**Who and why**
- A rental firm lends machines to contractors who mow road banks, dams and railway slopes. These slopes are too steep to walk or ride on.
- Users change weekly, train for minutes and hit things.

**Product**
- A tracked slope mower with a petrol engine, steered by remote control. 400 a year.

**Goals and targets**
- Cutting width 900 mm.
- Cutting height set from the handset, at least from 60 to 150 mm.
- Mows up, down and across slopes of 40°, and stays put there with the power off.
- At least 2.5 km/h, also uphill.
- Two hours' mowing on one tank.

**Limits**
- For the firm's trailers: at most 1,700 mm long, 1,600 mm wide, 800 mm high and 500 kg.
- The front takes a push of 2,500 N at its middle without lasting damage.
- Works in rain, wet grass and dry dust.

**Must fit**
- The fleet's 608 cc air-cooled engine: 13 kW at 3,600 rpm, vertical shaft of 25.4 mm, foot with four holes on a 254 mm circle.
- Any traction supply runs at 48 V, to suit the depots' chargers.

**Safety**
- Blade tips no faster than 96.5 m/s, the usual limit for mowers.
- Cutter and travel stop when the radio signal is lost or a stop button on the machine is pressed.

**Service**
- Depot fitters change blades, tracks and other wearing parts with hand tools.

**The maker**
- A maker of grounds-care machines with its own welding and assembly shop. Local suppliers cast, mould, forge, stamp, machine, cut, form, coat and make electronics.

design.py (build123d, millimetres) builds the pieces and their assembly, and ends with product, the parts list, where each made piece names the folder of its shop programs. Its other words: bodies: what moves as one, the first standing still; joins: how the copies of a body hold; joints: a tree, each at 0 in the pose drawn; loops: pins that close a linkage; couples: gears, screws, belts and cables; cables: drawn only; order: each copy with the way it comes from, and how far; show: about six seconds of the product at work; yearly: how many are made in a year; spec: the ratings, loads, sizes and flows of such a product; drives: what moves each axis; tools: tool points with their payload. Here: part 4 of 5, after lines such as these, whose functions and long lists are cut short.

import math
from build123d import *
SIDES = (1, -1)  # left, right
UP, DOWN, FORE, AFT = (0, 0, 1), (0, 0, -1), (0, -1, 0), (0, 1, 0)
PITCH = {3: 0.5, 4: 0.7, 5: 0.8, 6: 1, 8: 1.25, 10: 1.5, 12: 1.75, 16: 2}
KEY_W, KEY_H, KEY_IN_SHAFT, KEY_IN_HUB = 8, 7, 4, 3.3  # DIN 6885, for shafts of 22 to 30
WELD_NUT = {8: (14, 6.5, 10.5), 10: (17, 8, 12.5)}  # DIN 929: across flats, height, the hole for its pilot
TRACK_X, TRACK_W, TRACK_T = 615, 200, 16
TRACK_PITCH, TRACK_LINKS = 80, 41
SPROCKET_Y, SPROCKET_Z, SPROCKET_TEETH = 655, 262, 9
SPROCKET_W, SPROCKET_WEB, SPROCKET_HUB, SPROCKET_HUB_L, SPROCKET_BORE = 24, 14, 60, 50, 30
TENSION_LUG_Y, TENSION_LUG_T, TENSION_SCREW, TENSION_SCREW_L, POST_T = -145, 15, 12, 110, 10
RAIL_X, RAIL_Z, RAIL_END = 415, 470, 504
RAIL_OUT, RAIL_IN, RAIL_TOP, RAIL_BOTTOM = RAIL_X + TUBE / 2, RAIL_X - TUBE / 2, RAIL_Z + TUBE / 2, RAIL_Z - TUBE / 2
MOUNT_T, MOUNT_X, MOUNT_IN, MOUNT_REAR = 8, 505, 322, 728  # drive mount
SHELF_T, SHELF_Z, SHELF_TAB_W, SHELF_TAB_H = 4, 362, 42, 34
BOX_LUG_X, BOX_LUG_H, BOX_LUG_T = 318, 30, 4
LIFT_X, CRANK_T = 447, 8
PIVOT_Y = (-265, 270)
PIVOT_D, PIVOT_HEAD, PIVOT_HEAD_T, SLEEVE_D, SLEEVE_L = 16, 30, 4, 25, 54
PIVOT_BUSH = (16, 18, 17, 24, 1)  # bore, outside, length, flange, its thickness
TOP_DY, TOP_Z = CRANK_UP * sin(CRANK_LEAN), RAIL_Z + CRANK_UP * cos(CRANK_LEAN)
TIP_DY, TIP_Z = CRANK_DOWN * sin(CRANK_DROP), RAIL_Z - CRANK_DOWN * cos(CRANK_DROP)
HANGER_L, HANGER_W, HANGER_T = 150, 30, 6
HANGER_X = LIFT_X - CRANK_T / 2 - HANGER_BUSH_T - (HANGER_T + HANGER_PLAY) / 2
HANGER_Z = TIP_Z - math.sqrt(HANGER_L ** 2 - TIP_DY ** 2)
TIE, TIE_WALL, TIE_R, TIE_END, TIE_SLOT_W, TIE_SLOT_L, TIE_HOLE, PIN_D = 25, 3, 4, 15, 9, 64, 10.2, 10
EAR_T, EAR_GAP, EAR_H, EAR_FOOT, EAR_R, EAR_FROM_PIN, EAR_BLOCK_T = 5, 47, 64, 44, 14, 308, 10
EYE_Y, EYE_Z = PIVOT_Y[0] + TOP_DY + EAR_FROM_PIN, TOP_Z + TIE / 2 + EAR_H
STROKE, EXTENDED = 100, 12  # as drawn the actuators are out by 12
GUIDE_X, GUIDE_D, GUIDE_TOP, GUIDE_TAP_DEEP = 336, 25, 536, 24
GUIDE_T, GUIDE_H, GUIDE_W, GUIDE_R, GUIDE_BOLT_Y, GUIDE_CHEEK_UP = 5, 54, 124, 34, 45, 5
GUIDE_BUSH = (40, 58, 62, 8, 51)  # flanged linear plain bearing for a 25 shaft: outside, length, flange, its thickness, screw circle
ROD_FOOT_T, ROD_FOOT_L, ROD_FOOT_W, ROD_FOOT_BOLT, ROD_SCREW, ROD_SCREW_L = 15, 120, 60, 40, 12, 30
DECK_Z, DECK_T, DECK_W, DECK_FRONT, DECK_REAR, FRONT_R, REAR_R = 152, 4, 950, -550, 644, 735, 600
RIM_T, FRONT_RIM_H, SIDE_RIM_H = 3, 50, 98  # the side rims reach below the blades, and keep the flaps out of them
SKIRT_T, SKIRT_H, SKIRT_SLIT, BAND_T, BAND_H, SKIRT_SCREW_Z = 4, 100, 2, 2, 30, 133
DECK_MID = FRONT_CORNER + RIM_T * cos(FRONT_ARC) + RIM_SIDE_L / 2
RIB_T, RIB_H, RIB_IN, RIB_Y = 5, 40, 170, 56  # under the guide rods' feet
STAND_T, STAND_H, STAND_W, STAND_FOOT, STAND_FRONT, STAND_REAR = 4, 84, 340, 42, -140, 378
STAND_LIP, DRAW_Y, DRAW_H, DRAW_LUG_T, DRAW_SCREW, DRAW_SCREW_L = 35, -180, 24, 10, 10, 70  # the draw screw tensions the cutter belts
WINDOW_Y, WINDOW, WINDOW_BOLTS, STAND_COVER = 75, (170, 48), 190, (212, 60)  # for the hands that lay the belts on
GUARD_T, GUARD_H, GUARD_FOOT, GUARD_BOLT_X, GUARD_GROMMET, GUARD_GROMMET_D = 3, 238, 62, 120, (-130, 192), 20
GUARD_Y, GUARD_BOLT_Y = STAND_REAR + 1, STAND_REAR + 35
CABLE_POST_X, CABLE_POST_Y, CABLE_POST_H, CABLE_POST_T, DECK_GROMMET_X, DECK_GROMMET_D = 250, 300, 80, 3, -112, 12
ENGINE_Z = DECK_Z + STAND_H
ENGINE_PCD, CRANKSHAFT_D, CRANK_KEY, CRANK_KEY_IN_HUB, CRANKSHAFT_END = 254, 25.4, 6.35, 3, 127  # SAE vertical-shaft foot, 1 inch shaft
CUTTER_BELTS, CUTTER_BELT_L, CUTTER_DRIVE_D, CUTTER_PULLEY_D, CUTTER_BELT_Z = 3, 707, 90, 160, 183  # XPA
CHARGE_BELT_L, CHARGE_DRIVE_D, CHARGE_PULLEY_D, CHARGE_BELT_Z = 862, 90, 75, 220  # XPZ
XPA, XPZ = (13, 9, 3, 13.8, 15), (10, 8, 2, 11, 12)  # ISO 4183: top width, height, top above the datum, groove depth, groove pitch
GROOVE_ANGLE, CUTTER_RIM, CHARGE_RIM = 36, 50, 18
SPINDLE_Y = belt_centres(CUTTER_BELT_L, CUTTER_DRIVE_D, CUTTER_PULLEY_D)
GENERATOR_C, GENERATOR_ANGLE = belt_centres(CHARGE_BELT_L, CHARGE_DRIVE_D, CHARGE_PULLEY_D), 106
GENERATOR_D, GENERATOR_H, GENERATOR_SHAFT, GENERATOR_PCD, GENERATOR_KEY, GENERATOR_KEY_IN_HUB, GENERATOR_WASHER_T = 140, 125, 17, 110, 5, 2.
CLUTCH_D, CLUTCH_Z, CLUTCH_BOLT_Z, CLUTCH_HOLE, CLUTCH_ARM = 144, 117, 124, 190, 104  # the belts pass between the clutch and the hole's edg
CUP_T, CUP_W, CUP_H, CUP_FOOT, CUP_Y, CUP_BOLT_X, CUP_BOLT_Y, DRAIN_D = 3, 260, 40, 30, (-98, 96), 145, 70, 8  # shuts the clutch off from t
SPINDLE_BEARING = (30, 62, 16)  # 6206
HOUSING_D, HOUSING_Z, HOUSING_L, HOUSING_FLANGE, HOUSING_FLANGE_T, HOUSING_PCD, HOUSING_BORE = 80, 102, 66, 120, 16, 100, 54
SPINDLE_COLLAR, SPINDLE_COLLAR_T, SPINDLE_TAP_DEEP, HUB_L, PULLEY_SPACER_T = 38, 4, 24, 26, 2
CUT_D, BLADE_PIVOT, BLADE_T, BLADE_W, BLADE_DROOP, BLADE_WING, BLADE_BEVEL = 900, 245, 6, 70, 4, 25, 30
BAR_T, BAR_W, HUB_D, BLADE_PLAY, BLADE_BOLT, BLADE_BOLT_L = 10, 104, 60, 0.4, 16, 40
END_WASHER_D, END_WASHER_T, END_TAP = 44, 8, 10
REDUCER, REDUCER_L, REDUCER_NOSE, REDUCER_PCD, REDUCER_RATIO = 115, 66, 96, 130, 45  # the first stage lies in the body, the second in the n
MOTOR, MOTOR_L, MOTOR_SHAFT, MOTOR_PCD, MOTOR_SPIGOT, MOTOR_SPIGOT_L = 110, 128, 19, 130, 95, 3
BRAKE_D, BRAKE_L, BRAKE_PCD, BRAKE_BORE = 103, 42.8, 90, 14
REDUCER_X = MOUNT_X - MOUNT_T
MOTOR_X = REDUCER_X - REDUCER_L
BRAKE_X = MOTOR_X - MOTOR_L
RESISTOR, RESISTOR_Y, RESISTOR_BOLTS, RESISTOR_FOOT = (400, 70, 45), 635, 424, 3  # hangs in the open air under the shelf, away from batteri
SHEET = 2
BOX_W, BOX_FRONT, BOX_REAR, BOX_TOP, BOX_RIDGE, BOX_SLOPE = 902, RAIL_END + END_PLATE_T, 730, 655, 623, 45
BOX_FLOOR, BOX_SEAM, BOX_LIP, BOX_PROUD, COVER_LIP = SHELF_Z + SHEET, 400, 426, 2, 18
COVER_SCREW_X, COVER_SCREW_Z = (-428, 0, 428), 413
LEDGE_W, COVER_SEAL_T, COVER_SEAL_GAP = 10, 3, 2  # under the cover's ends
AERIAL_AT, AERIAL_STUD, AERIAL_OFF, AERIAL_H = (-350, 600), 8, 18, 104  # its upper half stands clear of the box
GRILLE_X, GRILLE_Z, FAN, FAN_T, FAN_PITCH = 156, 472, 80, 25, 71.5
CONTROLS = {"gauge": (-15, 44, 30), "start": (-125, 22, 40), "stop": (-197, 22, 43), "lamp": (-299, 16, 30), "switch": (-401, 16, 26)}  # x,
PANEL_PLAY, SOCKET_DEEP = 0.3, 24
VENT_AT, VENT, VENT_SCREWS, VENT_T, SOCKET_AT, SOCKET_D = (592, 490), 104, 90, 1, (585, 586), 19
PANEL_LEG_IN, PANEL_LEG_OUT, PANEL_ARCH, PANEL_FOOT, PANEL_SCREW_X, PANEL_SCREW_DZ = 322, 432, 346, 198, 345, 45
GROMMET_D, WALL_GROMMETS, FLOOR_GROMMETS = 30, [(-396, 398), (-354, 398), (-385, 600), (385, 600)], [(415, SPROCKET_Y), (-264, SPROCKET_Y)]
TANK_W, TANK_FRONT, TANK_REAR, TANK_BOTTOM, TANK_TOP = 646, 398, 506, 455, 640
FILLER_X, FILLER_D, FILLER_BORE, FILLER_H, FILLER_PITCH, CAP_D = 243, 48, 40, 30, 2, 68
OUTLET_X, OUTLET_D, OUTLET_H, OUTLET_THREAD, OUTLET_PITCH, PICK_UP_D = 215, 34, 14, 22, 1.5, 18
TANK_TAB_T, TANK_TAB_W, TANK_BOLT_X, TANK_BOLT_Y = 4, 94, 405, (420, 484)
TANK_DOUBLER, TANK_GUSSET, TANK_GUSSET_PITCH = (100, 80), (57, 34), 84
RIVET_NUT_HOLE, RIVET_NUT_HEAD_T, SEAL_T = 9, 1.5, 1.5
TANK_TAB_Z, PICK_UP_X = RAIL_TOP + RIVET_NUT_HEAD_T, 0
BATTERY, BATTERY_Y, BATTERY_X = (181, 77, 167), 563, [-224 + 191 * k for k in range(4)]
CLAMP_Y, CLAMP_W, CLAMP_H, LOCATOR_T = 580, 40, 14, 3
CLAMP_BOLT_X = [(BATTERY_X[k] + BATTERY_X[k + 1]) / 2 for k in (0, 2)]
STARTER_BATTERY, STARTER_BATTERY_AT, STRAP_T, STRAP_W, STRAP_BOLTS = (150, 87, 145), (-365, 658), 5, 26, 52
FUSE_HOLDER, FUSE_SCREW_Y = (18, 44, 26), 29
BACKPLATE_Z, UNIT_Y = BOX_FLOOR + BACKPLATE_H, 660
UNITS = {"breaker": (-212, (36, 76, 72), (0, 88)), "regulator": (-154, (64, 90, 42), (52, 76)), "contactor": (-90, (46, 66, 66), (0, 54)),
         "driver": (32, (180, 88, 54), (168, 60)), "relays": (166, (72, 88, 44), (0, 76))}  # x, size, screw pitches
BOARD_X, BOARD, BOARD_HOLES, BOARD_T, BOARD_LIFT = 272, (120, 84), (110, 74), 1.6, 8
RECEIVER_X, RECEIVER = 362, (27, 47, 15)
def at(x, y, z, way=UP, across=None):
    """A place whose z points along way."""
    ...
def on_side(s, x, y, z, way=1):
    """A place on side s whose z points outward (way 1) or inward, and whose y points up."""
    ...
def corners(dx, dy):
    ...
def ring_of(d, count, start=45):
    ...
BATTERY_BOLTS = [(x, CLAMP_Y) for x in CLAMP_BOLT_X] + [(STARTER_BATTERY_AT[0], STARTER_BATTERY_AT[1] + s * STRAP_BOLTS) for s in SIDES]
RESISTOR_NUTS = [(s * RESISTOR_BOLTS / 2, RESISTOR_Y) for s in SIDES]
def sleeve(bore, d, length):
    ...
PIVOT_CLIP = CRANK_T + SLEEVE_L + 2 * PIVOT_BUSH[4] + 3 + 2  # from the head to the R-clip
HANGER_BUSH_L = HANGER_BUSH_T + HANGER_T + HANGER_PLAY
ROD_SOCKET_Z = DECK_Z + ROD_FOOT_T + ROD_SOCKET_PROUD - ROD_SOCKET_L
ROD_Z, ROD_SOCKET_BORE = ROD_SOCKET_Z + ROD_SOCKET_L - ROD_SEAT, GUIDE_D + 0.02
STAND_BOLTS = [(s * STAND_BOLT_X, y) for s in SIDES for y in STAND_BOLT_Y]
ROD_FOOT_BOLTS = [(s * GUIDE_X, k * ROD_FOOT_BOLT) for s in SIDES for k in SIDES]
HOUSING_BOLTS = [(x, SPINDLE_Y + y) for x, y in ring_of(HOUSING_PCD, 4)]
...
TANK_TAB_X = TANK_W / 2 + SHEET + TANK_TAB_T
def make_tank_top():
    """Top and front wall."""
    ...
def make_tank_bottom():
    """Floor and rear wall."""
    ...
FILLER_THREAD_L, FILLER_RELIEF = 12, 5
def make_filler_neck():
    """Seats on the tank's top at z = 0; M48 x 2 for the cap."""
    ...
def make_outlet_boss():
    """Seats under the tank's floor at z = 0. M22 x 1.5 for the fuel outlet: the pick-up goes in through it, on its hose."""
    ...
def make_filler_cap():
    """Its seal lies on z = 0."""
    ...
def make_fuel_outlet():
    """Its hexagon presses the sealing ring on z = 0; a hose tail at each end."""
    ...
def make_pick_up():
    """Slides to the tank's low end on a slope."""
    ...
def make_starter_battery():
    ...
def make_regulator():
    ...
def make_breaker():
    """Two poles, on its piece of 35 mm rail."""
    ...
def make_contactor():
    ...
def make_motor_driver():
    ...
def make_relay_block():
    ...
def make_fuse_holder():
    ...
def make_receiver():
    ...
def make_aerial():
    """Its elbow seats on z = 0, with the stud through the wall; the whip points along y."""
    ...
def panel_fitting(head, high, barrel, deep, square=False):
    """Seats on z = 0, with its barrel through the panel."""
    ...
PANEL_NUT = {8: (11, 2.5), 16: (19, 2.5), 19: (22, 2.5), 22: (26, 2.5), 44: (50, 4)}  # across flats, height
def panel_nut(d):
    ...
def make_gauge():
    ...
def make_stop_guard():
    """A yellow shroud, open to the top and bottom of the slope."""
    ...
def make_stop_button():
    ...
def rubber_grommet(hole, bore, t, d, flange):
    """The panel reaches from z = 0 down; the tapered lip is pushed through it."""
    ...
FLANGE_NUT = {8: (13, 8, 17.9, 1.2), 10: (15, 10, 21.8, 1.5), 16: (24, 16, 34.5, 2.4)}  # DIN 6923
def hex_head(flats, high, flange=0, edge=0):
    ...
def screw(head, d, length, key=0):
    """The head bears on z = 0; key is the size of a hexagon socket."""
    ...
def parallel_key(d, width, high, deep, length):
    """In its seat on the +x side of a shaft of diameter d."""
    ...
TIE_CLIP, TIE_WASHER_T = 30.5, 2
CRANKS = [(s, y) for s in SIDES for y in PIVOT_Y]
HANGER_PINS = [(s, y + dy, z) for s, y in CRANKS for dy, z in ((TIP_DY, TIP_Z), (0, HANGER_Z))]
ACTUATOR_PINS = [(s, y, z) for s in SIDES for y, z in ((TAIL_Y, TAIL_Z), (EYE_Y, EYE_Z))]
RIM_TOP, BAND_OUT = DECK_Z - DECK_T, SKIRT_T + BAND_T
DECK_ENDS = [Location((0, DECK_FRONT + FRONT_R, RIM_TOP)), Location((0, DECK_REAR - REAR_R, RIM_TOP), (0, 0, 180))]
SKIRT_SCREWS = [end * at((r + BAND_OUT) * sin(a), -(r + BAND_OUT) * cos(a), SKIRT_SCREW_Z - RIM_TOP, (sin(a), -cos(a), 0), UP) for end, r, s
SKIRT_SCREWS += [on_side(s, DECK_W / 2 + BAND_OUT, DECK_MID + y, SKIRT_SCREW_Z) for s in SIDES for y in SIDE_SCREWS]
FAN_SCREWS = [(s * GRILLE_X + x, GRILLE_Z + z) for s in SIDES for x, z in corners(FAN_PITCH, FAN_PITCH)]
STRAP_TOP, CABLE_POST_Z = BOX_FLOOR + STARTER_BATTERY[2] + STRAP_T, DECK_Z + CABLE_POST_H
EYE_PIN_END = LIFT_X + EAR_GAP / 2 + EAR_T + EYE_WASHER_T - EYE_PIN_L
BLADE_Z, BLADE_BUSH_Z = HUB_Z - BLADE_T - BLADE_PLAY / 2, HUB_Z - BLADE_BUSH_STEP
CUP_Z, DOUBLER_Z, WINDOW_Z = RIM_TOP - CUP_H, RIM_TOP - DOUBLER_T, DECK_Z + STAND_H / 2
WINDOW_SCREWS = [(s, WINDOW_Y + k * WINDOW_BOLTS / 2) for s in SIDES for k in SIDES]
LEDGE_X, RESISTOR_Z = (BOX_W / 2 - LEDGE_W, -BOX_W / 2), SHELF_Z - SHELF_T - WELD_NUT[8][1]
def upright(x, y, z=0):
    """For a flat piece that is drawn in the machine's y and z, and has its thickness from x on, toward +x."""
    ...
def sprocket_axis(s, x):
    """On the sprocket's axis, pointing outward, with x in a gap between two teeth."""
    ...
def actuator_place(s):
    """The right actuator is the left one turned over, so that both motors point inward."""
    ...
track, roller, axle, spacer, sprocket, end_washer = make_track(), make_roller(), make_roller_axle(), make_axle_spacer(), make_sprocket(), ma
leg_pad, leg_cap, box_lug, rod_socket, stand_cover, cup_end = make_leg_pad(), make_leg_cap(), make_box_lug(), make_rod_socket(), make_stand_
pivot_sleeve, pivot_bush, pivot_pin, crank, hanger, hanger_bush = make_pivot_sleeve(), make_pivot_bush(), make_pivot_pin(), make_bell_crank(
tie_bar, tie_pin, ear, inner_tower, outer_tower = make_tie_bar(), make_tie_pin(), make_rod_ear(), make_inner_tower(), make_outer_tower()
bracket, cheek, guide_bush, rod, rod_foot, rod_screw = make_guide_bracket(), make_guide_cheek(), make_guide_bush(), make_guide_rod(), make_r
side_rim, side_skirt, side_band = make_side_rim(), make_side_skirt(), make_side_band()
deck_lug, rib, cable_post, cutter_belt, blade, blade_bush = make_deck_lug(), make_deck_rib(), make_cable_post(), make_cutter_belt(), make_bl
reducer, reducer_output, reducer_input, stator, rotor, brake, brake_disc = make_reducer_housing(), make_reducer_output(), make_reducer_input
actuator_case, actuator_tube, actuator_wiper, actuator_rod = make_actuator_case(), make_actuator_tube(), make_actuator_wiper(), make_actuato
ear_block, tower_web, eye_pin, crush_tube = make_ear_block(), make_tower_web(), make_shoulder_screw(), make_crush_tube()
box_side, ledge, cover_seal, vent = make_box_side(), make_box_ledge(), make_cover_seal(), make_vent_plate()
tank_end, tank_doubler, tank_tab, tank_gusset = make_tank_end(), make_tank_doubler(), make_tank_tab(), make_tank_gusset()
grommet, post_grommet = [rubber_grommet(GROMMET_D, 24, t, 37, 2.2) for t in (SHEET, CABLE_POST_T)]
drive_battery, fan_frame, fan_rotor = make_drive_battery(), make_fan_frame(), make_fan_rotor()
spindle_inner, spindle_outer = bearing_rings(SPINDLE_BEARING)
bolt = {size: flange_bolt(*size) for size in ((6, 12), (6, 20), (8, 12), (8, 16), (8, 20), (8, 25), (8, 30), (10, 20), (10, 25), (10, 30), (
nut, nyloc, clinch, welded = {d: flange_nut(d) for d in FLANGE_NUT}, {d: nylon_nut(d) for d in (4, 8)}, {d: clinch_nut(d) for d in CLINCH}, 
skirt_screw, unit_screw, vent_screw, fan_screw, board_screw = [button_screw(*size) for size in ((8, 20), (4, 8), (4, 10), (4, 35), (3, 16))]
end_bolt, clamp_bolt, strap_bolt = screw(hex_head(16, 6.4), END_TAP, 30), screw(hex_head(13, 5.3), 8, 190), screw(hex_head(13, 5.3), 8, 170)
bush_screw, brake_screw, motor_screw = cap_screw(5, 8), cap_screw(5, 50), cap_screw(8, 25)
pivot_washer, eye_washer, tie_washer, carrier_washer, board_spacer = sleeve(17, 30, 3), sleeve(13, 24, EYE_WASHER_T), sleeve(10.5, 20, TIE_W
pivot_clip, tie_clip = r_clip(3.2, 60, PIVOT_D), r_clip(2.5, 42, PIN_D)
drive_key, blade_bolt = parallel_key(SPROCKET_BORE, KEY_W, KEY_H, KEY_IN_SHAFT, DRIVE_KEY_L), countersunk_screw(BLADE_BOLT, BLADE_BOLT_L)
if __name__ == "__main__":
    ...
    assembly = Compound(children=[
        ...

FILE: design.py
        *[sprocket_axis(s, REDUCER_X) * reducer_output for s in SIDES],  # Reducer output
        *[on_side(s, REDUCER_X, SPROCKET_Y, SPROCKET_Z) * reducer_input for s in SIDES],  # Reducer input
        *[on_side(s, MOUNT_X, SPROCKET_Y + y, SPROCKET_Z + z) * bolt[10, 20] for s in SIDES for y, z in ring_of(REDUCER_PCD, 4)],  # Reducer bolt
        *[on_side(s, MOTOR_X, SPROCKET_Y, SPROCKET_Z) * stator for s in SIDES],  # Motor stator
        *[on_side(s, MOTOR_X, SPROCKET_Y, SPROCKET_Z) * rotor for s in SIDES],  # Motor rotor
        *[on_side(s, MOTOR_X - 12, SPROCKET_Y + y, SPROCKET_Z + z, -1) * motor_screw for s in SIDES for y, z in ring_of(MOTOR_PCD, 4)],  # Motor screw
        *[on_side(s, BRAKE_X, SPROCKET_Y, SPROCKET_Z, -1) * brake for s in SIDES],  # Brake body
        *[at(s * BRAKE_X, SPROCKET_Y, SPROCKET_Z, (-s, 0, 0), (0, s, 0)) * brake_disc for s in SIDES],  # Brake disc
        *[on_side(s, BRAKE_X - BRAKE_L, SPROCKET_Y + y, SPROCKET_Z + z, -1) * brake_screw for s in SIDES for y, z in ring_of(BRAKE_PCD, 3, 90)],  # Brake screw
        *[at(x, y, SHELF_Z - SHELF_T, DOWN) * welded[8] for x, y in RESISTOR_NUTS],  # Resistor nut
        Location((0, RESISTOR_Y, RESISTOR_Z)) * make_brake_resistor(),  # Brake resistor-1
        *[at(x, y, RESISTOR_Z - RESISTOR_FOOT, DOWN) * bolt[8, 12] for x, y in RESISTOR_NUTS],  # Resistor bolt

        *[on_side(s, RAIL_X + k * SLEEVE_L / 2, y, RAIL_Z, k) * pivot_bush for s, y in CRANKS for k in SIDES],  # Pivot bush
        *[upright(s * LIFT_X - CRANK_T / 2, y, RAIL_Z) * crank for s, y in CRANKS],  # Bell crank
        *[on_side(s, LIFT_X + CRANK_T / 2, y, RAIL_Z) * pivot_pin for s, y in CRANKS],  # Pivot pin
        *[on_side(s, RAIL_X - SLEEVE_L / 2 - PIVOT_BUSH[4] - 0.2, y, RAIL_Z, -1) * pivot_washer for s, y in CRANKS],  # Pivot washer
        *[at(s * (LIFT_X + CRANK_T / 2 - PIVOT_CLIP), y, RAIL_Z, (s, 0, 0), DOWN) * pivot_clip for s, y in CRANKS],  # Pivot clip
        *[at(s * HANGER_X - HANGER_T / 2, y + TIP_DY / 2, (TIP_Z + HANGER_Z) / 2, (1, 0, 0), (0, TIP_DY, TIP_Z - HANGER_Z)) * hanger for s, y in CRANKS],  # Hanger
        *[on_side(s, LIFT_X - CRANK_T / 2, y, z, -1) * hanger_bush for s, y, z in HANGER_PINS],  # Hanger bush
        *[on_side(s, LIFT_X + CRANK_T / 2, y, z) * bolt[10, 30] for s, y, z in HANGER_PINS],  # Hanger bolt
        *[on_side(s, LIFT_X - CRANK_T / 2 - HANGER_BUSH_L, y, z, -1) * nut[10] for s, y, z in HANGER_PINS],  # Hanger nut
        *[at(s * LIFT_X, PIVOT_Y[0] + TOP_DY, TOP_Z, UP, AFT) * tie_bar for s in SIDES],  # Tie bar
        *[Location((s * LIFT_X, EYE_Y, TOP_Z + TIE / 2)) * ear_block for s in SIDES],  # Ear block
        *[on_side(s, LIFT_X + k * EAR_GAP / 2, EYE_Y, TOP_Z + TIE / 2, k) * ear for s in SIDES for k in SIDES],  # Rod ear
        *[on_side(s, LIFT_X + k * TIE / 2, y + TOP_DY, TOP_Z, k) * tie_washer for s, y in CRANKS for k in SIDES],  # Tie washer
        *[on_side(s, LIFT_X + TIE / 2 + TIE_WASHER_T, y + TOP_DY, TOP_Z) * tie_pin for s, y in CRANKS],  # Tie pin
        *[at(s * (LIFT_X + TIE / 2 + TIE_WASHER_T - TIE_CLIP), y + TOP_DY, TOP_Z, (s, 0, 0), DOWN) * tie_clip for s, y in CRANKS],  # Tie clip
        *[actuator_place(s) * actuator_case for s in SIDES],  # Actuator case
        *[actuator_place(s) * actuator_tube for s in SIDES],  # Actuator tube
        *[actuator_place(s) * actuator_wiper for s in SIDES],  # Actuator wiper
        *[actuator_place(s) * actuator_rod for s in SIDES],  # Actuator rod
        *[on_side(s, LIFT_X + EAR_GAP / 2 + EAR_T, y, z) * eye_washer for s, y, z in ACTUATOR_PINS],  # Actuator washer
        *[on_side(s, EYE_PIN_END, y, z) * eye_pin for s, y, z in ACTUATOR_PINS],  # Actuator screw
        *[on_side(s, EYE_PIN_END, y, z, -1) * nut[10] for s, y, z in ACTUATOR_PINS],  # Actuator nut
        *[at(s * GUIDE_X, 0, RAIL_Z, UP, (0, -s, 0)) * bracket for s in SIDES],  # Guide bracket
        *[at(s * GUIDE_X, 0, RAIL_Z - GUIDE_H / 2 + GUIDE_CHEEK_UP, UP, (0, -s, 0)) * cheek for s in SIDES],  # Guide cheek
        *[on_side(s, RAIL_OUT, k * GUIDE_BOLT_Y, RAIL_Z) * bolt[10, 70] for s in SIDES for k in SIDES],  # Guide bolt
        *[on_side(s, RAIL_IN - GUIDE_T, k * GUIDE_BOLT_Y, RAIL_Z, -1) * nut[10] for s in SIDES for k in SIDES],  # Guide nut
        *[Location((s * GUIDE_X, 0, RAIL_Z + GUIDE_H / 2)) * guide_bush for s in SIDES],  # Guide bush
        *[at(s * GUIDE_X + x, y, RAIL_Z + GUIDE_H / 2 + GUIDE_BUSH[3] - 5) * bush_screw for s in SIDES for x, y in ring_of(GUIDE_BUSH[4], 4)],  # Bush screw

        Location((0, 0, RIM_TOP)) * make_deck_plate(),  # Deck plate-1
        Location((0, 0, DOUBLER_Z)) * make_spindle_doubler(),  # Spindle doubler-1
        DECK_ENDS[0] * make_front_rim(),  # Front rim-1
        DECK_ENDS[1] * make_rear_rim(),  # Rear rim-1
        DECK_ENDS[0] * make_front_skirt(),  # Front skirt-1
        DECK_ENDS[1] * make_rear_skirt(),  # Rear skirt-1
        DECK_ENDS[0] * make_front_band(),  # Front band-1
        DECK_ENDS[1] * make_rear_band(),  # Rear band-1
        *[on_side(s, DECK_W / 2 - RIM_T, DECK_MID, RIM_TOP) * side_rim for s in SIDES],  # Side rim
        *[on_side(s, DECK_W / 2, DECK_MID, RIM_TOP) * side_skirt for s in SIDES],  # Side skirt
        *[on_side(s, DECK_W / 2 + SKIRT_T, DECK_MID, RIM_TOP) * side_band for s in SIDES],  # Side band
        *[place * skirt_screw for place in SKIRT_SCREWS],  # Skirt screw
        *[place * at(0, 0, -BAND_OUT - RIM_T - 0.02, DOWN) * nyloc[8] for place in SKIRT_SCREWS],  # Skirt nut
        *[at(0, k * RIB_Y + s * RIB_T / 2, RIM_TOP, (0, -s, 0), (s, 0, 0)) * rib for s in SIDES for k in SIDES],  # Deck rib
        *[at(s * CABLE_POST_X, CABLE_POST_Y + CABLE_POST_T, DECK_Z, FORE) * cable_post for s in SIDES],  # Cable post
        *[at(s * CABLE_POST_X, CABLE_POST_Y, CABLE_POST_Z, FORE) * post_grommet for s in SIDES],  # Post grommet
        at(DECK_GROMMET_X, 0, DECK_Z) * rubber_grommet(DECK_GROMMET_D, 8, DECK_T, 16, 1.5),  # Deck grommet-1
        *[upright(s * LIFT_X - CRANK_T / 2, y, DECK_Z) * deck_lug for s, y in CRANKS],  # Deck lug
        *[Location((s * GUIDE_X, 0, DECK_Z)) * rod_foot for s in SIDES],  # Rod foot
        *[Location((s * GUIDE_X, 0, ROD_SOCKET_Z)) * rod_socket for s in SIDES],  # Rod socket
        *[Location((s * GUIDE_X, 0, ROD_Z)) * rod for s in SIDES],  # Guide rod
        *[at(s * GUIDE_X, 0, ROD_SOCKET_Z, DOWN) * rod_screw for s in SIDES],  # Rod screw
        *[at(x, y, DECK_Z + ROD_FOOT_T) * bolt[10, 35] for x, y in ROD_FOOT_BOLTS],  # Foot bolt
        *[at(x, y, RIM_TOP, DOWN) * nut[10] for x, y in ROD_FOOT_BOLTS],  # Foot nut
        Location((0, 0, DECK_Z)) * make_engine_stand(),  # Engine stand-1
        Location((0, STAND_FRONT, DECK_Z)) * make_stand_end(),  # Stand end-1
        at(0, DRAW_Y + DRAW_LUG_T, DECK_Z, FORE) * make_draw_lug(),  # Draw lug-1
        at(0, STAND_FRONT + STAND_T, DECK_Z + DRAW_H, AFT) * welded[DRAW_SCREW],  # Draw nut-1
        at(0, DRAW_Y, DECK_Z + DRAW_H, FORE) * screw(hex_head(16, 6.4), DRAW_SCREW, DRAW_SCREW_L),  # Draw screw-1
        *[on_side(s, STAND_W / 2, WINDOW_Y, WINDOW_Z) * stand_cover for s in SIDES],  # Stand cover

        *[on_side(s, STAND_W / 2 + SHEET, y, WINDOW_Z) * bolt[6, 12] for s, y in WINDOW_SCREWS],  # Window bolt
        *[on_side(s, STAND_W / 2 - STAND_T, y, WINDOW_Z, -1) * clinch[6] for s, y in WINDOW_SCREWS],  # Window nut
        *[at(x, y, DECK_Z + STAND_T) * bolt[8, 20] for x, y in STAND_BOLTS],  # Stand bolt
        *[at(x, y, RIM_TOP, DOWN) * welded[8] for x, y in STAND_NUTS],  # Stand nut
        Location((0, 0, DECK_Z)) * make_generator_guard(),  # Generator guard-1
        at(GUARD_GROMMET[0], GUARD_Y, GUARD_GROMMET[1], FORE) * rubber_grommet(GUARD_GROMMET_D, 15, GUARD_T, 25, 2),  # Guard grommet-1
        *[at(x, y, DECK_Z + GUARD_T) * bolt[8, 20] for x, y in GUARD_BOLTS],  # Guard bolt
        *[at(x, y, RIM_TOP, DOWN) * welded[8] for x, y in GUARD_BOLTS],  # Guard nut

        Location() * make_engine_block(),  # Engine block-1
        Location() * make_engine_shroud(),  # Engine shroud-1
        Location() * make_fan_screen(),  # Fan screen-1
        Location() * make_air_cleaner(),  # Air cleaner-1
        Location() * make_oil_cap(),  # Oil cap-1
        Location() * make_silencer(),  # Silencer-1
        Location() * make_crankshaft(),  # Crankshaft-1
        *[at(x, y, ENGINE_Z - STAND_T, DOWN) * bolt[10, 20] for x, y in ring_of(ENGINE_PCD, 4)],  # Engine bolt
        Location((0, 0, CRANK_KEY_Z)) * parallel_key(CRANKSHAFT_D, CRANK_KEY, CRANK_KEY, 3.6, CRANK_KEY_L),  # Crank key-1
        Location((0, 0, CHARGE_BELT_Z)) * make_crank_pulley(),  # Crank pulley-1
        Location() * make_clutch_rotor(),  # Clutch rotor-1
        Location() * make_clutch_field(),  # Clutch field-1
        at(0, 0, CLUTCH_BOLT_Z, DOWN) * screw(hex_head(15.9, 11, 36, 4), 11.1, 30),  # Clutch bolt-1
        Location((0, 0, CUP_Z)) * make_clutch_cup(),  # Clutch cup-1
        *[at(0, y, CUP_Z, FORE) * cup_end for y in (CUP_Y[0], CUP_Y[1] + CUP_T)],  # Cup end
        *[at(x, y, RIM_TOP - CUP_T, DOWN) * bolt[8, 16] for x, y in CUP_BOLTS],  # Cup bolt
        *[at(x, y, DECK_Z) * welded[8] for x, y in CUP_BOLTS],  # Cup nut
        at(CLUTCH_ARM, 0, CUP_Z, DOWN) * bolt[8, 30],  # Clutch stud-1
        at(CLUTCH_ARM, 0, CUP_Z + CUP_T) * nut[8],  # Clutch stud nut-1
        GENERATOR_PLACE * make_generator_case(),  # Generator case-1
        GENERATOR_PLACE * make_generator_shaft(),  # Generator shaft-1
        *[GENERATOR_PLACE * at(x, y, ENGINE_Z - STAND_T, DOWN) * bolt[8, 16] for x, y in ring_of(GENERATOR_PCD, 3, 60)],  # Generator bolt
        GENERATOR_PLACE * Location((0, 0, CHARGE_BELT_Z)) * parallel_key(GENERATOR_SHAFT, GENERATOR_KEY, GENERATOR_KEY, 3, 12),  # Generator key-1
        GENERATOR_PLACE * Location((0, 0, CHARGE_BELT_Z)) * make_generator_pulley(),  # Generator pulley-1
        GENERATOR_PLACE * at(0, 0, CHARGE_BELT_Z - CHARGE_RIM / 2, DOWN) * make_generator_washer(),  # Generator washer-1
        GENERATOR_PLACE * at(0, 0, CHARGE_BELT_Z - CHARGE_RIM / 2 - GENERATOR_WASHER_T, DOWN) * bolt[6, 20],  # Generator pulley bolt-1
        Location((0, 0, CHARGE_BELT_Z), (0, 0, GENERATOR_ANGLE)) * make_generator_belt(),  # Generator belt-1
        *[Location((0, 0, CUTTER_BELT_Z + XPA[4] * (k - (CUTTER_BELTS - 1) / 2)), (0, 0, 90)) * cutter_belt for k in range(CUTTER_BELTS)],  # Cutter belt

        Location((0, SPINDLE_Y, HOUSING_Z)) * make_spindle_housing(),  # Spindle housing-1
        *[at(x, y, DOUBLER_Z, DOWN) * bolt[8, 25] for x, y in HOUSING_BOLTS],  # Housing bolt
        Location((0, SPINDLE_Y, HOUSING_Z)) * make_spindle(),  # Spindle-1
        *[Location((0, SPINDLE_Y, HOUSING_Z + z)) * spindle_inner for z in (0, HOUSING_L - SPINDLE_BEARING[2])],  # Spindle bearing inner ring
        *[Location((0, SPINDLE_Y, HOUSING_Z + z)) * spindle_outer for z in (0, HOUSING_L - SPINDLE_BEARING[2])],  # Spindle bearing outer ring
        Location((0, SPINDLE_Y, HOUSING_Z + SPINDLE_BEARING[2])) * make_spindle_spacer(),  # Spindle spacer-1
        Location((0, SPINDLE_Y, HOUSING_Z + HOUSING_L)) * make_pulley_spacer(),  # Pulley spacer-1
        Location((0, SPINDLE_Y, CUTTER_BELT_Z)) * make_spindle_pulley(),  # Spindle pulley-1
        Location((0, SPINDLE_Y, HUB_Z)) * make_cutter_hub(),  # Cutter hub-1
        *[at(0, SPINDLE_Y, z, way) * end_washer for z, way in ((HUB_Z, DOWN), (CUTTER_BELT_Z + PULLEY_HUB_LOW + HUB_L, UP))],  # Spindle washer
        *[at(0, SPINDLE_Y, z + way[2] * END_WASHER_T, way) * end_bolt for z, way in ((HUB_Z, DOWN), (CUTTER_BELT_Z + PULLEY_HUB_LOW + HUB_L, UP))],  # Spindle bolt
        Location((0, SPINDLE_Y, HUB_Z)) * make_cutter_bar(),  # Cutter bar-1
        *[at(s * BLADE_PIVOT, SPINDLE_Y, BLADE_Z, UP, (s, 0, 0)) * blade for s in SIDES],  # Blade
        *[Location((s * BLADE_PIVOT, SPINDLE_Y, BLADE_BUSH_Z)) * blade_bush for s in SIDES],  # Blade bush
        *[at(s * BLADE_PIVOT, SPINDLE_Y, BLADE_BUSH_Z, DOWN) * blade_bolt for s in SIDES],  # Blade bolt
        *[at(s * BLADE_PIVOT, SPINDLE_Y, HUB_Z + BAR_T) * nut[BLADE_BOLT] for s in SIDES],  # Blade nut

        Location() * make_box_tray(),  # Box tray-1
        *[upright(s * (BOX_W + SHEET) / 2 - SHEET / 2, 0) * box_side for s in SIDES],  # Box side
        *[Location((x, 0, 0)) * ledge for x in LEDGE_X],  # Box ledge
        *[Location((x, 0, 0)) * cover_seal for x in LEDGE_X],  # Cover seal
        Location((0, 0, BOX_FLOOR)) * make_battery_locator(),  # Battery locator-1
        Location((0, 0, BACKPLATE_Z)) * make_backplate(),  # Backplate-1
        *[at(x, y, BACKPLATE_Z - SHEET, DOWN) * clinch[4] for x, y in UNIT_SCREWS],  # Unit nut
        *[at(x, y, BACKPLATE_Z - SHEET, DOWN) * clinch[3] for x, y in BOARD_SCREWS],  # Board nut
        *[on_side(s, BOX_W / 2 + SHEET, *VENT_AT) * vent for s in SIDES],  # Vent plate
        *[on_side(s, BOX_W / 2 + SHEET + VENT_T, VENT_AT[0] + y, VENT_AT[1] + z) * vent_screw for s in SIDES for y, z in corners(VENT_SCREWS, VENT_SCREWS)],  # Vent screw
        *[on_side(s, BOX_W / 2, VENT_AT[0] + y, VENT_AT[1] + z, -1) * nyloc[4] for s in SIDES for y, z in corners(VENT_SCREWS, VENT_SCREWS)],  # Vent nut
        *[at(x, BOX_REAR - 2 * SHEET, COVER_SCREW_Z, FORE) * clinch[6] for x in COVER_SCREW_X],  # Clinch nut
        *[place * grommet for place in [at(x, BOX_FRONT, z, FORE) for x, z in WALL_GROMMETS] + [at(x, y, BOX_FLOOR) for x, y in FLOOR_GROMMETS]],  # Grommet
        *[at(x, BOX_FRONT + SHEET, z, AFT) * bolt[8, 12] for x, z in END_BOLTS],  # Box bolt
        *[at(x, BOX_FRONT - BOX_LUG_T, z, FORE) * bolt[8, 12] for x, z in LUG_BOLTS],  # Lug bolt
        *[at(x, BOX_FRONT + SHEET, z, AFT) * welded[8] for x, z in LUG_BOLTS],  # Lug nut
        at(AERIAL_AT[0], BOX_FRONT, AERIAL_AT[1], FORE) * make_aerial(),  # Aerial-1
        at(AERIAL_AT[0], BOX_FRONT + SHEET, AERIAL_AT[1], AFT) * panel_nut(AERIAL_STUD),  # Aerial nut-1
        on_side(1, BOX_W / 2 + SHEET, *SOCKET_AT) * panel_fitting(24, 8, SOCKET_D, SOCKET_DEEP),  # Charging socket-1
        on_side(-1, BOX_W / 2 + SHEET, *SOCKET_AT) * panel_fitting(25, 7, SOCKET_D, SOCKET_DEEP),  # Key switch-1
        *[on_side(s, BOX_W / 2, *SOCKET_AT, -1) * panel_nut(SOCKET_D) for s in SIDES],  # Socket nut
        Location() * make_box_cover(),  # Box cover-1
        *[at(x, BOX_REAR, COVER_SCREW_Z, AFT) * bolt[6, 12] for x in COVER_SCREW_X],  # Cover bolt
        at(0, BOX_REAR, 0, FORE) * make_rear_panel(),  # Rear panel-1
        *[at(x, BOX_REAR, SPROCKET_Z + z, AFT) * bolt[8, 12] for x, z in corners(2 * PANEL_SCREW_X, 2 * PANEL_SCREW_DZ)],  # Panel bolt
        *[at(s * GRILLE_X, BOX_REAR - SHEET, GRILLE_Z, FORE) * fan_frame for s in SIDES],  # Fan frame
        *[at(s * GRILLE_X, BOX_REAR - SHEET, GRILLE_Z, FORE) * fan_rotor for s in SIDES],  # Fan rotor
        *[at(x, BOX_REAR, z, AFT) * fan_screw for x, z in FAN_SCREWS],  # Fan screw
        *[at(x, BOX_REAR - SHEET - FAN_T, z, FORE) * nyloc[4] for x, z in FAN_SCREWS],  # Fan nut
        on_slope("gauge") * make_gauge(),  # Battery gauge-1
        on_slope("start") * panel_fitting(28, 14, *CONTROLS["start"][1:], square=True),  # Start button-1
        on_slope("stop") * make_stop_guard(),  # Stop guard-1
        on_slope("stop") * Location((0, 0, SHEET)) * make_stop_button(),  # Stop button-1
        on_slope("lamp") * panel_fitting(21, 8, *CONTROLS["lamp"][1:]),  # Warning lamp-1
        on_slope("switch") * panel_fitting(19, 4, *CONTROLS["switch"][1:]),  # Mode switch-1
        on_slope("gauge") * at(0, 0, -SHEET, DOWN) * panel_nut(CONTROLS["gauge"][1]),  # Gauge nut-1
        *[on_slope(name) * at(0, 0, -SHEET, DOWN) * panel_nut(CONTROLS[name][1]) for name in ("start", "stop")],  # Button nut
        *[on_slope(name) * at(0, 0, -SHEET, DOWN) * panel_nut(CONTROLS[name][1]) for name in ("lamp", "switch")],  # Lamp nut
        *[Location((x, BATTERY_Y, BOX_FLOOR)) * drive_battery for x in BATTERY_X],  # Drive battery
        Location((0, CLAMP_Y, BOX_FLOOR + BATTERY[2])) * make_battery_clamp(),  # Battery clamp-1
        *[at(x, CLAMP_Y, BOX_FLOOR + BATTERY[2] + SHEET) * clamp_bolt for x in CLAMP_BOLT_X],  # Clamp bolt
        Location((*STARTER_BATTERY_AT, BOX_FLOOR)) * make_starter_battery(),  # Starter battery-1
        Location((*STARTER_BATTERY_AT, BOX_FLOOR + STARTER_BATTERY[2])) * make_battery_strap(),  # Battery strap-1
        *[at(x, y, STRAP_TOP) * strap_bolt for x, y in BATTERY_BOLTS[2:]],  # Strap bolt
        *[at(x, y, SHELF_Z - SHELF_T, DOWN) * nut[8] for x, y in BATTERY_BOLTS],  # Battery nut
        Location((*STARTER_BATTERY_AT, STRAP_TOP)) * make_fuse_holder(),  # Fuse holder-1
        Location((*STARTER_BATTERY_AT, STRAP_TOP)) * at(0, FUSE_SCREW_Y, 3.5) * unit_screw,  # Fuse screw-1
        Location((UNITS["regulator"][0], UNIT_Y, BACKPLATE_Z)) * make_regulator(),  # Charge regulator-1
        Location((UNITS["breaker"][0], UNIT_Y, BACKPLATE_Z)) * make_breaker(),  # Breaker-1
        Location((UNITS["contactor"][0], UNIT_Y, BACKPLATE_Z)) * make_contactor(),  # Contactor-1
        Location((UNITS["driver"][0], UNIT_Y, BACKPLATE_Z)) * make_motor_driver(),  # Motor driver-1
        Location((UNITS["relays"][0], UNIT_Y, BACKPLATE_Z)) * make_relay_block(),  # Relay block-1
        *[at(x, y, BACKPLATE_Z + 3) * unit_screw for x, y in UNIT_SCREWS],  # Unit screw
        *[at(x, y, BACKPLATE_Z) * board_spacer for x, y in BOARD_SCREWS],  # Board spacer
        Location((BOARD_X, UNIT_Y, BACKPLATE_Z + BOARD_LIFT)) * make_control_board(),  # Control board-1
        *[at(x, y, BACKPLATE_Z + BOARD_LIFT + BOARD_T) * board_screw for x, y in BOARD_SCREWS],  # Board screw
        Location((RECEIVER_X, UNIT_Y, BACKPLATE_Z)) * make_receiver(),  # Receiver-1

        Location() * make_tank_top(),  # Tank top-1
        Location() * make_tank_bottom(),  # Tank bottom-1
        *[upright(s * (TANK_W + SHEET) / 2 - SHEET / 2, 0) * tank_end for s in SIDES],  # Tank end
        *[on_side(s, TANK_W / 2 + SHEET, TANK_Y, TANK_BOTTOM + TANK_TAB_T) * tank_doubler for s in SIDES],  # Tank doubler
        *[at(0, TANK_Y, TANK_TAB_Z, UP, (s, 0, 0)) * tank_tab for s in SIDES],  # Tank tab
        *[at(s * TANK_TAB_X, TANK_Y + (k * TANK_GUSSET_PITCH + s * TANK_TAB_T) / 2, TANK_TAB_Z, (0, -s, 0), (s, 0, 0)) * tank_gusset for s in SIDES for k in SIDES],  # Tank gusset
        *[at(s * TANK_BOLT_X, y, TANK_TAB_Z + TANK_TAB_T) * bolt[6, 20] for s in SIDES for y in TANK_BOLT_Y],  # Tank bolt
        Location((FILLER_X, TANK_Y, TANK_TOP)) * make_filler_neck(),  # Filler neck-1
        Location((FILLER_X, TANK_Y, TANK_TOP + FILLER_H)) * make_filler_cap(),  # Filler cap-1
        at(OUTLET_X, TANK_Y, TANK_BOTTOM, DOWN) * make_outlet_boss(),  # Outlet boss-1
        at(OUTLET_X, TANK_Y, TANK_BOTTOM - OUTLET_H, DOWN) * sleeve(OUTLET_THREAD + 0.2, 27, SEAL_T),  # Sealing ring-1
        at(OUTLET_X, TANK_Y, TANK_BOTTOM - OUTLET_H - SEAL_T, DOWN) * make_fuel_outlet(),  # Fuel outlet-1
        at(PICK_UP_X, TANK_Y, TANK_BOTTOM + SHEET) * make_pick_up(),  # Pick-up-1
    ])


# ---------------------------------------------------------------- Pieces

BLACK, RED, PLASTIC, ZINC = "#202226 paint", "#c0161c paint", "#1b1c1f plastic", "zinc steel"
S235, DC01, C45 = "mild steel S235", "steel DC01", "steel C45"
PATCH = ", with thread-locking patch"


def made(material, finish, *names, **more):
    return {name: {"folder": name.lower().replace(" ", "_"), "material": material, "finish": finish, **more} for name in names}


def bought(what, material, finish, grams, *names, **more):
    return {name: {"bought": what, "material": material, "finish": finish, "grams": grams, **more} for name in names}


def standard(what, *names):
    return {name: {"bought": what, "finish": ZINC} for name in names}


def thread(male, d, z0, z1, spots=((0, 0),), pitch=None):
    return [{"male": male, "d": d, "pitch": pitch or PITCH[d], "from": [x, y, z0], "to": [x, y, z1]} for x, y in spots]


def bolts(d, length, *names, lock=""):
    grams = round({6: 4.5, 8: 9.2, 10: 15, 12: 24}[d] + 0.00617 * d * d * length)
    return bought(f"hex flange bolt M{d} x {length}, class 8.8, zinc plated, DIN 6921{lock}", "steel, class 8.8", ZINC, grams, *names, threads=thread(True, d, -max(PITCH[d], length - 40), -length))


def hex_bolts(d, length, threaded, norm, *names):
    return bought(f"hex bolt M{d} x {length}, class 8.8, zinc plated, {norm}", "steel, class 8.8", ZINC, round(0.011 * d ** 3 + 0.00617 * d * d * length), *names, threads=thread(True, d, threaded - length, -length))


def nuts(d, *names):
    return bought(f"flange lock nut M{d}, all-metal, class 8, zinc plated, DIN 6927", "steel, class 8", ZINC, {8: 7, 10: 13}[d], *names, threads=thread(False, d, 0, FLANGE_NUT[d][1]))


def weld_nuts(d, *names):
    """They are coated with the weldment, with their threads masked."""
    return bought(f"hex weld nut M{d}, plain steel, DIN 929", "steel", BLACK, {8: 6, 10: 10}[d], *names, threads=thread(False, d, 0, WELD_NUT[d][1]))


def keys(width, high, length, *names):
    return bought(f"round-ended key {width} x {high} x {length}, DIN 6885 form A", C45, "bright steel", round(0.0075 * width * high * length), *names)


def fitting(what, finish, grams, name, d):
    return bought(what, "PA6", finish, grams, name, threads=thread(True, d, -1, -14, pitch=1))


def panel_nuts(d, name):
    flats, high = PANEL_NUT[d]
    return bought(f"hex lock nut M{d}x1, {flats} across flats, {high} high", "brass", "nickel", round(0.0085 * high * (0.866 * flats ** 2 - 0.785 * d * d), 1), name, threads=thread(False, d, 0, high, pitch=1))


ENGINE = "petrol engine 608 cc, air-cooled four-stroke, vertical shaft 25.4, 13 kW at 3600 rpm, 12 V starter, 12 A charge coil, fuel pump, fuel cut-off solenoid, oil switch and 12 V throttle servo"
CLUTCH = "electromagnetic clutch-brake 12 V 4 A, 110 N m, bore 25.4, three-groove XPA pulley 90"
GENERATOR = "alternator 56 V 45 A at 4300 rpm, wound field, with its own fan and rectifier, shaft 17"
GEARBOX = f"planetary reducer {REDUCER_RATIO}:1, frame 115, 260 N m rated, 416 peak, shaft 30, oil bath with lip seals"
SERVO = "brushless servo motor 48 V 1500 W, 3000 rpm, 4.8 N m, frame 110, with Hall sensors and encoder"
BRAKE = "enclosed spring-applied holding brake 12 N m, 48 V 25 W, IP66, with release screws, bore 14, 103 x 42.8"
ACTUATOR = f"linear actuator 12 V 8 A, 3000 N, stroke {STROKE}, 8 mm/s, self-locking worm and lead screw, limit switches and position potentiometer"
BOX_FAN = "axial fan 80 x 80 x 25, 12 V 2 W, 64 m3/h"
WHEEL_BALLS = "deep-groove ball bearing 6204-2RS, 20 x 47 x 14"
SPINDLE_BALLS = "deep-groove ball bearing 6206-2RS C3, 30 x 62 x 16"

PIECES = {
    **made(S235, BLACK, "Rail", "Corner tube", "Nose tube", "Leg", "Leg pad", "Leg cap", "Track beam", "Drive mount", "Shelf", "Box lug", "Rail end plate", "Bumper arm", "Bumper tube", "Bumper hoop", "Bumper infill", "Tension lug", "Carrier post",
           "Carrier axle", "Pivot sleeve", "Crush tube", "Inner tower", "Outer tower", "Tower web", "Idler fork", "Fork gusset", "Fork slide", "Slide cap", "Slide foot", "Bell crank", "Hanger", "Tie bar", "Ear block", "Rod ear", "Guide bracket", "Guide cheek",
           "Deck plate", "Spindle doubler", "Front rim", "Rear rim", "Deck rib", "Cable post", "Front band", "Rear band", "Side rim", "Side band", "Deck lug", "Draw lug", "Rod foot", "Rod socket", "Engine stand", "Stand end", "Generator guard",
           "Clutch cup", "Cup end", "Spindle housing", "Battery strap", "Tank doubler", "Tank tab", "Tank gusset", "Outlet boss"),
    **made("structural steel S355", BLACK, "Cutter hub", "Cutter bar"),
    **made(S235, BLACK, "Filler neck", threads=thread(True, FILLER_D, FILLER_H - FILLER_THREAD_L, FILLER_H, pitch=FILLER_PITCH)),
    **made(DC01, BLACK, "Box tray", "Box side", "Box ledge", "Backplate", "Battery locator", "Battery clamp", "Box cover", "Rear panel", "Stand cover", "Tank top", "Tank bottom", "Tank end"),
    **made(S235, ZINC, "Axle spacer", "Spindle spacer", "Pulley spacer", "Generator washer"),
    **made(S235, ZINC, "Sprocket washer", "Spindle washer", folder="end_washer"),
    **made(C45, ZINC, "Roller axle", "Pivot pin", "Hanger bush"),
    **made(C45, "blackened steel", "Blade bush", "Spindle", "Spindle pulley", "Crank pulley", "Generator pulley"),
    **made("ductile iron", RED, "Roller", "Sprocket"),
    **made("PA6", "#e9e6c8 plastic", "Carrier wheel"),
    **made("hardened shaft steel", "chrome", "Guide rod"),
    **made("alloy steel 42CrMo4", "blackened steel", "Blade"),
    **made("rubber NR", "black rubber", "Front skirt", "Rear skirt", "Side skirt"),
    **made("stainless steel 304", "stainless steel", "Vent plate"),
    **made("FR4", "green plastic", "Control board"),

    **bought(f"rubber track {TRACK_W} x {TRACK_PITCH} x {TRACK_LINKS}, steel cords and forged cores", "rubber", "#303338 rubber", 30000, "Track"),
    **bought(WHEEL_BALLS, "bearing steel", "bright steel", 38, "Roller bearing inner ring", "Carrier bearing inner ring"),
    **bought(WHEEL_BALLS, "bearing steel", "bright steel", 68, "Roller bearing outer ring", "Carrier bearing outer ring"),
    **bought(SPINDLE_BALLS, "bearing steel", "bright steel", 70, "Spindle bearing inner ring"),
    **bought(SPINDLE_BALLS, "bearing steel", "bright steel", 130, "Spindle bearing outer ring"),
    **bought("flanged composite bush 16 x 18 x 17, flange 24", "mild steel strip with sintered bronze and PTFE lining", "tin-plated steel", 8, "Pivot bush"),
    **bought("self-aligning flanged linear plain bearing 25 x 40 x 58, flange 62, polymer liner, 7250 N", "aluminium", "aluminium", 150, "Guide bush"),
    **bought(GEARBOX, "steel", BLACK, 6600, "Reducer housing", threads=thread(False, 10, 0, -18, ring_of(REDUCER_PCD, 4)) + thread(False, 8, -REDUCER_L, 18 - REDUCER_L, ring_of(MOTOR_PCD, 4))),
    **bought(GEARBOX, "steel", "bright steel", 1000, "Reducer output", threads=thread(False, END_TAP, SHAFT_STEP + SPROCKET_HUB_L - 1, SHAFT_STEP + SPROCKET_HUB_L - 29)),
    **bought(GEARBOX, "steel", "bright steel", 400, "Reducer input"),
    **bought(SERVO, "aluminium", BLACK, 4600, "Motor stator", threads=thread(False, 5, -MOTOR_L, 12 - MOTOR_L, ring_of(BRAKE_PCD, 3, 90))),
    **bought(SERVO, "steel", "bright steel", 2200, "Motor rotor"),
    **bought(BRAKE, "steel", BLACK, 1356, "Brake body"),
    **bought(BRAKE, "steel", "bright steel", 144, "Brake disc"),
    **bought(ACTUATOR, "aluminium", BLACK, 1700, "Actuator case"),
    **bought(ACTUATOR, "aluminium", "aluminium", 350, "Actuator tube"),
    **bought(ACTUATOR, "PA6", PLASTIC, 20, "Actuator wiper"),
    **bought(ACTUATOR, "stainless steel", "stainless steel", 500, "Actuator rod"),
    **bought(ENGINE, "aluminium", "#8d9096 paint", 30000, "Engine block", threads=thread(False, 10, ENGINE_Z, ENGINE_Z + 20, ring_of(ENGINE_PCD, 4))),
    **bought(ENGINE, "PP", "#2b2d31 plastic", 1500, "Engine shroud"),
    **bought(ENGINE, "PP", PLASTIC, 300, "Fan screen"),
    **bought(ENGINE, "PP", PLASTIC, 600, "Air cleaner"),
    **bought(ENGINE, "PA6", "#e8c820 plastic", 40, "Oil cap"),
    **bought(ENGINE, "steel", BLACK, 2200, "Silencer"),
    **bought(ENGINE, "steel", "bright steel", 1400, "Crankshaft", threads=thread(False, 11.1, CRANKSHAFT_END, CRANKSHAFT_END + 32, pitch=1.27)),
    **bought(CLUTCH, "steel", ZINC, 2600, "Clutch rotor"),
    **bought(CLUTCH, "steel", ZINC, 1500, "Clutch field"),
    **bought(GENERATOR, "aluminium", BLACK, 4300, "Generator case", threads=thread(False, 8, ENGINE_Z, ENGINE_Z + 16, ring_of(GENERATOR_PCD, 3, 60))),
    **bought(GENERATOR, "steel", "bright steel", 2600, "Generator shaft", threads=thread(False, 6, CHARGE_BELT_Z - CHARGE_RIM / 2 + 0.5, CHARGE_BELT_Z - CHARGE_RIM / 2 + 20.5)),
    **bought(f"cogged V-belt XPA {CUTTER_BELT_L}", "rubber", "black rubber", 75, "Cutter belt", flexible=True),
    **bought(f"V-belt XPZ {CHARGE_BELT_L}", "rubber", "black rubber", 60, "Generator belt", flexible=True),

    **bought("sealed lead-acid battery 12 V 20 Ah, 181 x 77 x 167, M6 terminals", "ABS", PLASTIC, 6200, "Drive battery"),
    **bought("sealed lead-acid starter battery 12 V 14 Ah, 200 A, 150 x 87 x 145", "ABS", PLASTIC, 4600, "Starter battery"),
    **bought("field regulator for a 48 V alternator, with 60 A fuse, 200 A battery shunt and temperature probe, charge limited to 6 A", "aluminium", "aluminium", 450, "Charge regulator"),
    **bought("circuit breaker, two-pole, 125 A, 250 V DC, on 35 mm rail", "PA6", "white plastic", 300, "Breaker"),
    **bought("contactor 48 V 200 A, coil 12 V 0.8 A, with a 5 A auxiliary contact", "PA6", PLASTIC, 430, "Contactor"),
    **bought("two-channel servo driver 48 V, 2 x 35 A, limited to 2 x 50 A, fan-cooled, with encoder inputs, brake outputs and a 30 A brake chopper", "aluminium", "#24407a paint", 1100, "Motor driver"),
    **bought("braking resistor 2 ohm 1500 W in a black anodised aluminium housing, IP65, with thermal switch, 400 x 70 x 45", "aluminium", BLACK, 2600, "Brake resistor"),
    **bought("fused relay block 12 V, eight 30 A change-over relays", "PA6", PLASTIC, 450, "Relay block"),
    **bought("blade fuse holder with cover and 30 A fuse, 32 V", "PA6", PLASTIC, 20, "Fuse holder"),
    **bought("radio receiver 2.4 GHz, six channels, 5 V, with gyro, fail-safe and aerial socket", "ABS", PLASTIC, 18, "Receiver"),
    **bought("whip aerial 2.4 GHz, right-angle bulkhead mount M8 x 1, IP67, with coaxial lead", "TPU", PLASTIC, 20, "Aerial", threads=thread(True, AERIAL_STUD, -1, -12, pitch=1)),
    **bought(BOX_FAN, "PBT-GF30", PLASTIC, 55, "Fan frame"),
    **bought(BOX_FAN, "PBT-GF30", PLASTIC, 25, "Fan rotor"),

    **fitting("charging socket 60 V 10 A, 19 mm, with cap", PLASTIC, 25, "Charging socket", SOCKET_D),
    **fitting("key switch 12 V 30 A, 19 mm", "chrome", 45, "Key switch", SOCKET_D),
    **fitting("battery gauge 48 V, round, 44 mm, with a 1 A fuse in its lead", PLASTIC, 40, "Battery gauge", CONTROLS["gauge"][1]),
    **fitting("push button 22 mm, 12 V, 1 NO, square head", "#18a058 plastic", 30, "Start button", CONTROLS["start"][1]),
    **fitting("emergency stop, 22 mm, red mushroom head 30, turn to release, two NC contacts 10 A", "#d01818 plastic", 55, "Stop button", CONTROLS["stop"][1]),
    **fitting("signal lamp 16 mm, 12 V 20 mA", "#d01818 plastic", 10, "Warning lamp", CONTROLS["lamp"][1]),
    **fitting("latching push switch 16 mm, 12 V", "chrome", 14, "Mode switch", CONTROLS["switch"][1]),
    **bought("guard for a 22 mm emergency stop button", "PA6", "#e8c820 plastic", 25, "Stop guard"),
    **panel_nuts(SOCKET_D, "Socket nut"), **panel_nuts(CONTROLS["gauge"][1], "Gauge nut"), **panel_nuts(CONTROLS["stop"][1], "Button nut"), **panel_nuts(CONTROLS["lamp"][1], "Lamp nut"), **panel_nuts(AERIAL_STUD, "Aerial nut"),
    **bought(f"self-adhesive closed-cell EPDM foam strip {LEDGE_W} x {COVER_SEAL_T}", "EPDM foam", "black rubber", 2, "Cover seal", flexible=True),
    **bought("rubber grommet for a 30 mm hole, 30 x 24, 2 mm panel", "rubber", "black rubber", 4, "Grommet", flexible=True),
    **bought("rubber grommet for a 20 mm hole, 20 x 15, 3 mm panel", "rubber", "black rubber", 2, "Guard grommet", flexible=True),
    **bought("rubber grommet for a 30 mm hole, 30 x 24, 3 mm panel", "rubber", "black rubber", 4, "Post grommet", flexible=True),
    **bought("rubber grommet for a 12 mm hole, 12 x 8, 4 mm panel", "rubber", "black rubber", 1, "Deck grommet", flexible=True),
    **bought("ribbed plug for tube 40 x 2.5", "LDPE", PLASTIC, 5, "Tube plug", flexible=True),
    **bought("locking fuel cap M48 x 2, with roll-over vent valve and NBR seal", "PA6", PLASTIC, 90, "Filler cap", threads=thread(False, FILLER_D, -FILLER_THREAD_L, 0, pitch=FILLER_PITCH)),
    **bought("tank outlet M22 x 1.5 with two 6 mm hose tails", "brass", "brass", 100, "Fuel outlet", threads=thread(True, OUTLET_THREAD, 0, -12, pitch=OUTLET_PITCH)),
    **bought("flat sealing ring DIN 7603 22 x 27 x 1.5, copper, for M22", "copper, annealed", "copper", 2.5, "Sealing ring"),
    **bought("weighted fuel pick-up with strainer, 6 mm hose tail", "brass", "brass", 55, "Pick-up"),

    **bolts(6, 12, "Cover bolt", "Window bolt", lock=PATCH), **bolts(6, 20, "Tank bolt", "Generator pulley bolt", lock=PATCH), **bolts(8, 12, "Box bolt", "Lug bolt", "Panel bolt", "Resistor bolt", lock=PATCH),
    **bolts(8, 16, "Carrier bolt", "Generator bolt", "Cup bolt", lock=PATCH), **bolts(10, 20, "Reducer bolt", "Engine bolt", lock=PATCH), **bolts(12, 25, "Axle bolt", lock=PATCH),
    **bolts(8, 20, "Stand bolt", "Guard bolt", lock=PATCH), **bolts(8, 25, "Housing bolt", lock=PATCH), **bolts(10, 25, "Fork bolt", lock=PATCH),
    **bolts(8, 30, "Clutch stud"), **bolts(10, 30, "Hanger bolt"), **bolts(10, 35, "Foot bolt"), **bolts(10, 70, "Guide bolt"),
    **bought(f"countersunk socket screw M{BLADE_BOLT} x {BLADE_BOLT_L}, class 10.9, zinc flake, ISO 10642{PATCH}", "steel, class 10.9", ZINC, 76, "Blade bolt", threads=thread(True, BLADE_BOLT, -12, -BLADE_BOLT_L)),
    **hex_bolts(END_TAP, 30, 28.5, "DIN 933" + PATCH, "Sprocket bolt", "Spindle bolt"), **hex_bolts(8, 170, 28, "DIN 931", "Strap bolt"), **hex_bolts(8, 190, 28, "DIN 931", "Clamp bolt"),
    **nuts(8, "Clutch stud nut", "Battery nut"), **nuts(10, "Foot nut", "Hanger nut", "Actuator nut", "Guide nut"),
    **bought(f"serrated flange nut M{BLADE_BOLT}, class 10, zinc flake, DIN 6923", "steel, class 10", ZINC, 48, "Blade nut", threads=thread(False, BLADE_BOLT, 0, FLANGE_NUT[BLADE_BOLT][1])),
    **weld_nuts(8, "Stand nut", "Guard nut", "Cup nut", "Lug nut", "Resistor nut"), **weld_nuts(10, "Fork nut", "Draw nut"),
    **bought("clutch bolt 7/16-20 UNF x 30 with captive washer, grade 8" + PATCH, "steel", ZINC, 65, "Clutch bolt", threads=thread(True, 11.1, -2, -30, pitch=1.27)),
    **bought("shoulder screw 12 x 60, M10, ISO 7379, 12.9", "alloy steel 12.9", "blackened steel", 76, "Actuator screw", threads=thread(True, 10, -3, -16)),
    **bought("blind rivet nut M6, flat head, sheet 0.5-3, steel", "zinc steel", ZINC, 4.3, "Rivet nut", threads=thread(False, 6, -7.5, -14)),
    **bought("bore circlip DIN 472 47 x 1.75, groove 49.5 x 1.85", "spring steel", "blackened spring steel", 6.5, "Carrier circlip", flexible=True),
    **standard("ISO7380 M8x20", "Skirt screw"), **standard("ISO7040 M8", "Skirt nut"), **standard("ISO7380 M4x10", "Vent screw"), **standard("ISO7380 M4x35", "Fan screw"), **standard("ISO10511 M4", "Vent nut", "Fan nut"),
    # These screws have no lock nut or patch, and go in with threadlocker:
    **standard("ISO7380 M4x8", "Unit screw", "Fuse screw"), **standard("ISO7380 M3x16", "Board screw"), **standard("ISO10642 M12x30", "Rod screw"),
    **standard("ISO4762 M5x8", "Bush screw"), **standard("ISO4762 M5x50", "Brake screw"), **standard("ISO4762 M8x25", "Motor screw"), **standard(f"ISO4017 M{DRAW_SCREW}x{DRAW_SCREW_L}", "Draw screw"),

    **standard(f"ISO4017 M{TENSION_SCREW}x{TENSION_SCREW_L}", "Tension screw"), **standard("ISO4032 M12", "Tension nut"), **standard("ISO7089 M16", "Pivot washer"), **standard("ISO7089 M12", "Actuator washer"), **standard("ISO7089 M10", "Tie washer"),
    **standard("CLINCH M6", "Clinch nut", "Window nut"), **standard("CLINCH M4", "Unit nut"), **standard("CLINCH M3", "Board nut"),
    **keys(KEY_W, KEY_H, DRIVE_KEY_L, "Sprocket key"), **keys(GENERATOR_KEY, GENERATOR_KEY, 12, "Generator key"),
    **bought("parallel key 1/4 x 1/4 inch x 90, round ends", C45, "bright steel", 28, "Crank key"),
    **bought("large or penny washer ISO7093 M8, 24 x 2, zinc steel", "steel", ZINC, 6, "Carrier washer"),
    **bought("R-clip 3.2 mm, for 12 to 16 mm pin, DIN11024, zinc-plated", "spring steel", ZINC, 9, "Pivot clip", flexible=True),
    **bought("R-clip 2.5 mm, for 9 to 13 mm pin, DIN11024, zinc-plated", "spring steel", ZINC, 4, "Tie clip", flexible=True),
    **bought("clevis pin ISO2341 B 10 x 35, 3.2 mm cross hole, zinc-plated", "free-cutting steel", ZINC, 29, "Tie pin"),
    **bought("round spacer M3 x 8, bore 3.2, outside 6, nylon", "PA6", "white plastic", 0.2, "Board spacer"),
}


# ---------------------------------------------------------------- Bodies and joints

HANDS = [(1, 1, "left"), (2, -1, "right")]  # copy, side, name
WHEEL_NAMES = [f"{hand} {wheel}" for _n, _s, hand in HANDS for wheel in ("roller 1", "roller 2", "roller 3", "roller 4", "idler")]
CARRIER_NAMES = [f"{hand} {'outer' if s == k else 'inner'} carrier" for _n, s, hand in HANDS for k in SIDES]
CRANK_NAMES = [f"{hand} {end}" for _n, _s, hand in HANDS for end in ("front", "rear")]
X_AXIS = (1, 0, 0)


def copy(n, *names):
    """Copy n of each of these pieces."""
    return [f"{name}-{n}" for name in names]


def share(n, count, *names):
    """The nth lot of count copies of each of these pieces."""
    return [f"{name}-{k + 1}" for name in names for k in range((n - 1) * count, n * count)]


def every(count, *names):
    return share(1, count, *names)


# Idler forks, engine stand, guard and generator slide in slots until their bolts are tight, and are drawn as set, without a joint
ENGINE_PARTS = copy(1, "Engine block", "Engine shroud", "Fan screen", "Air cleaner", "Oil cap", "Silencer")
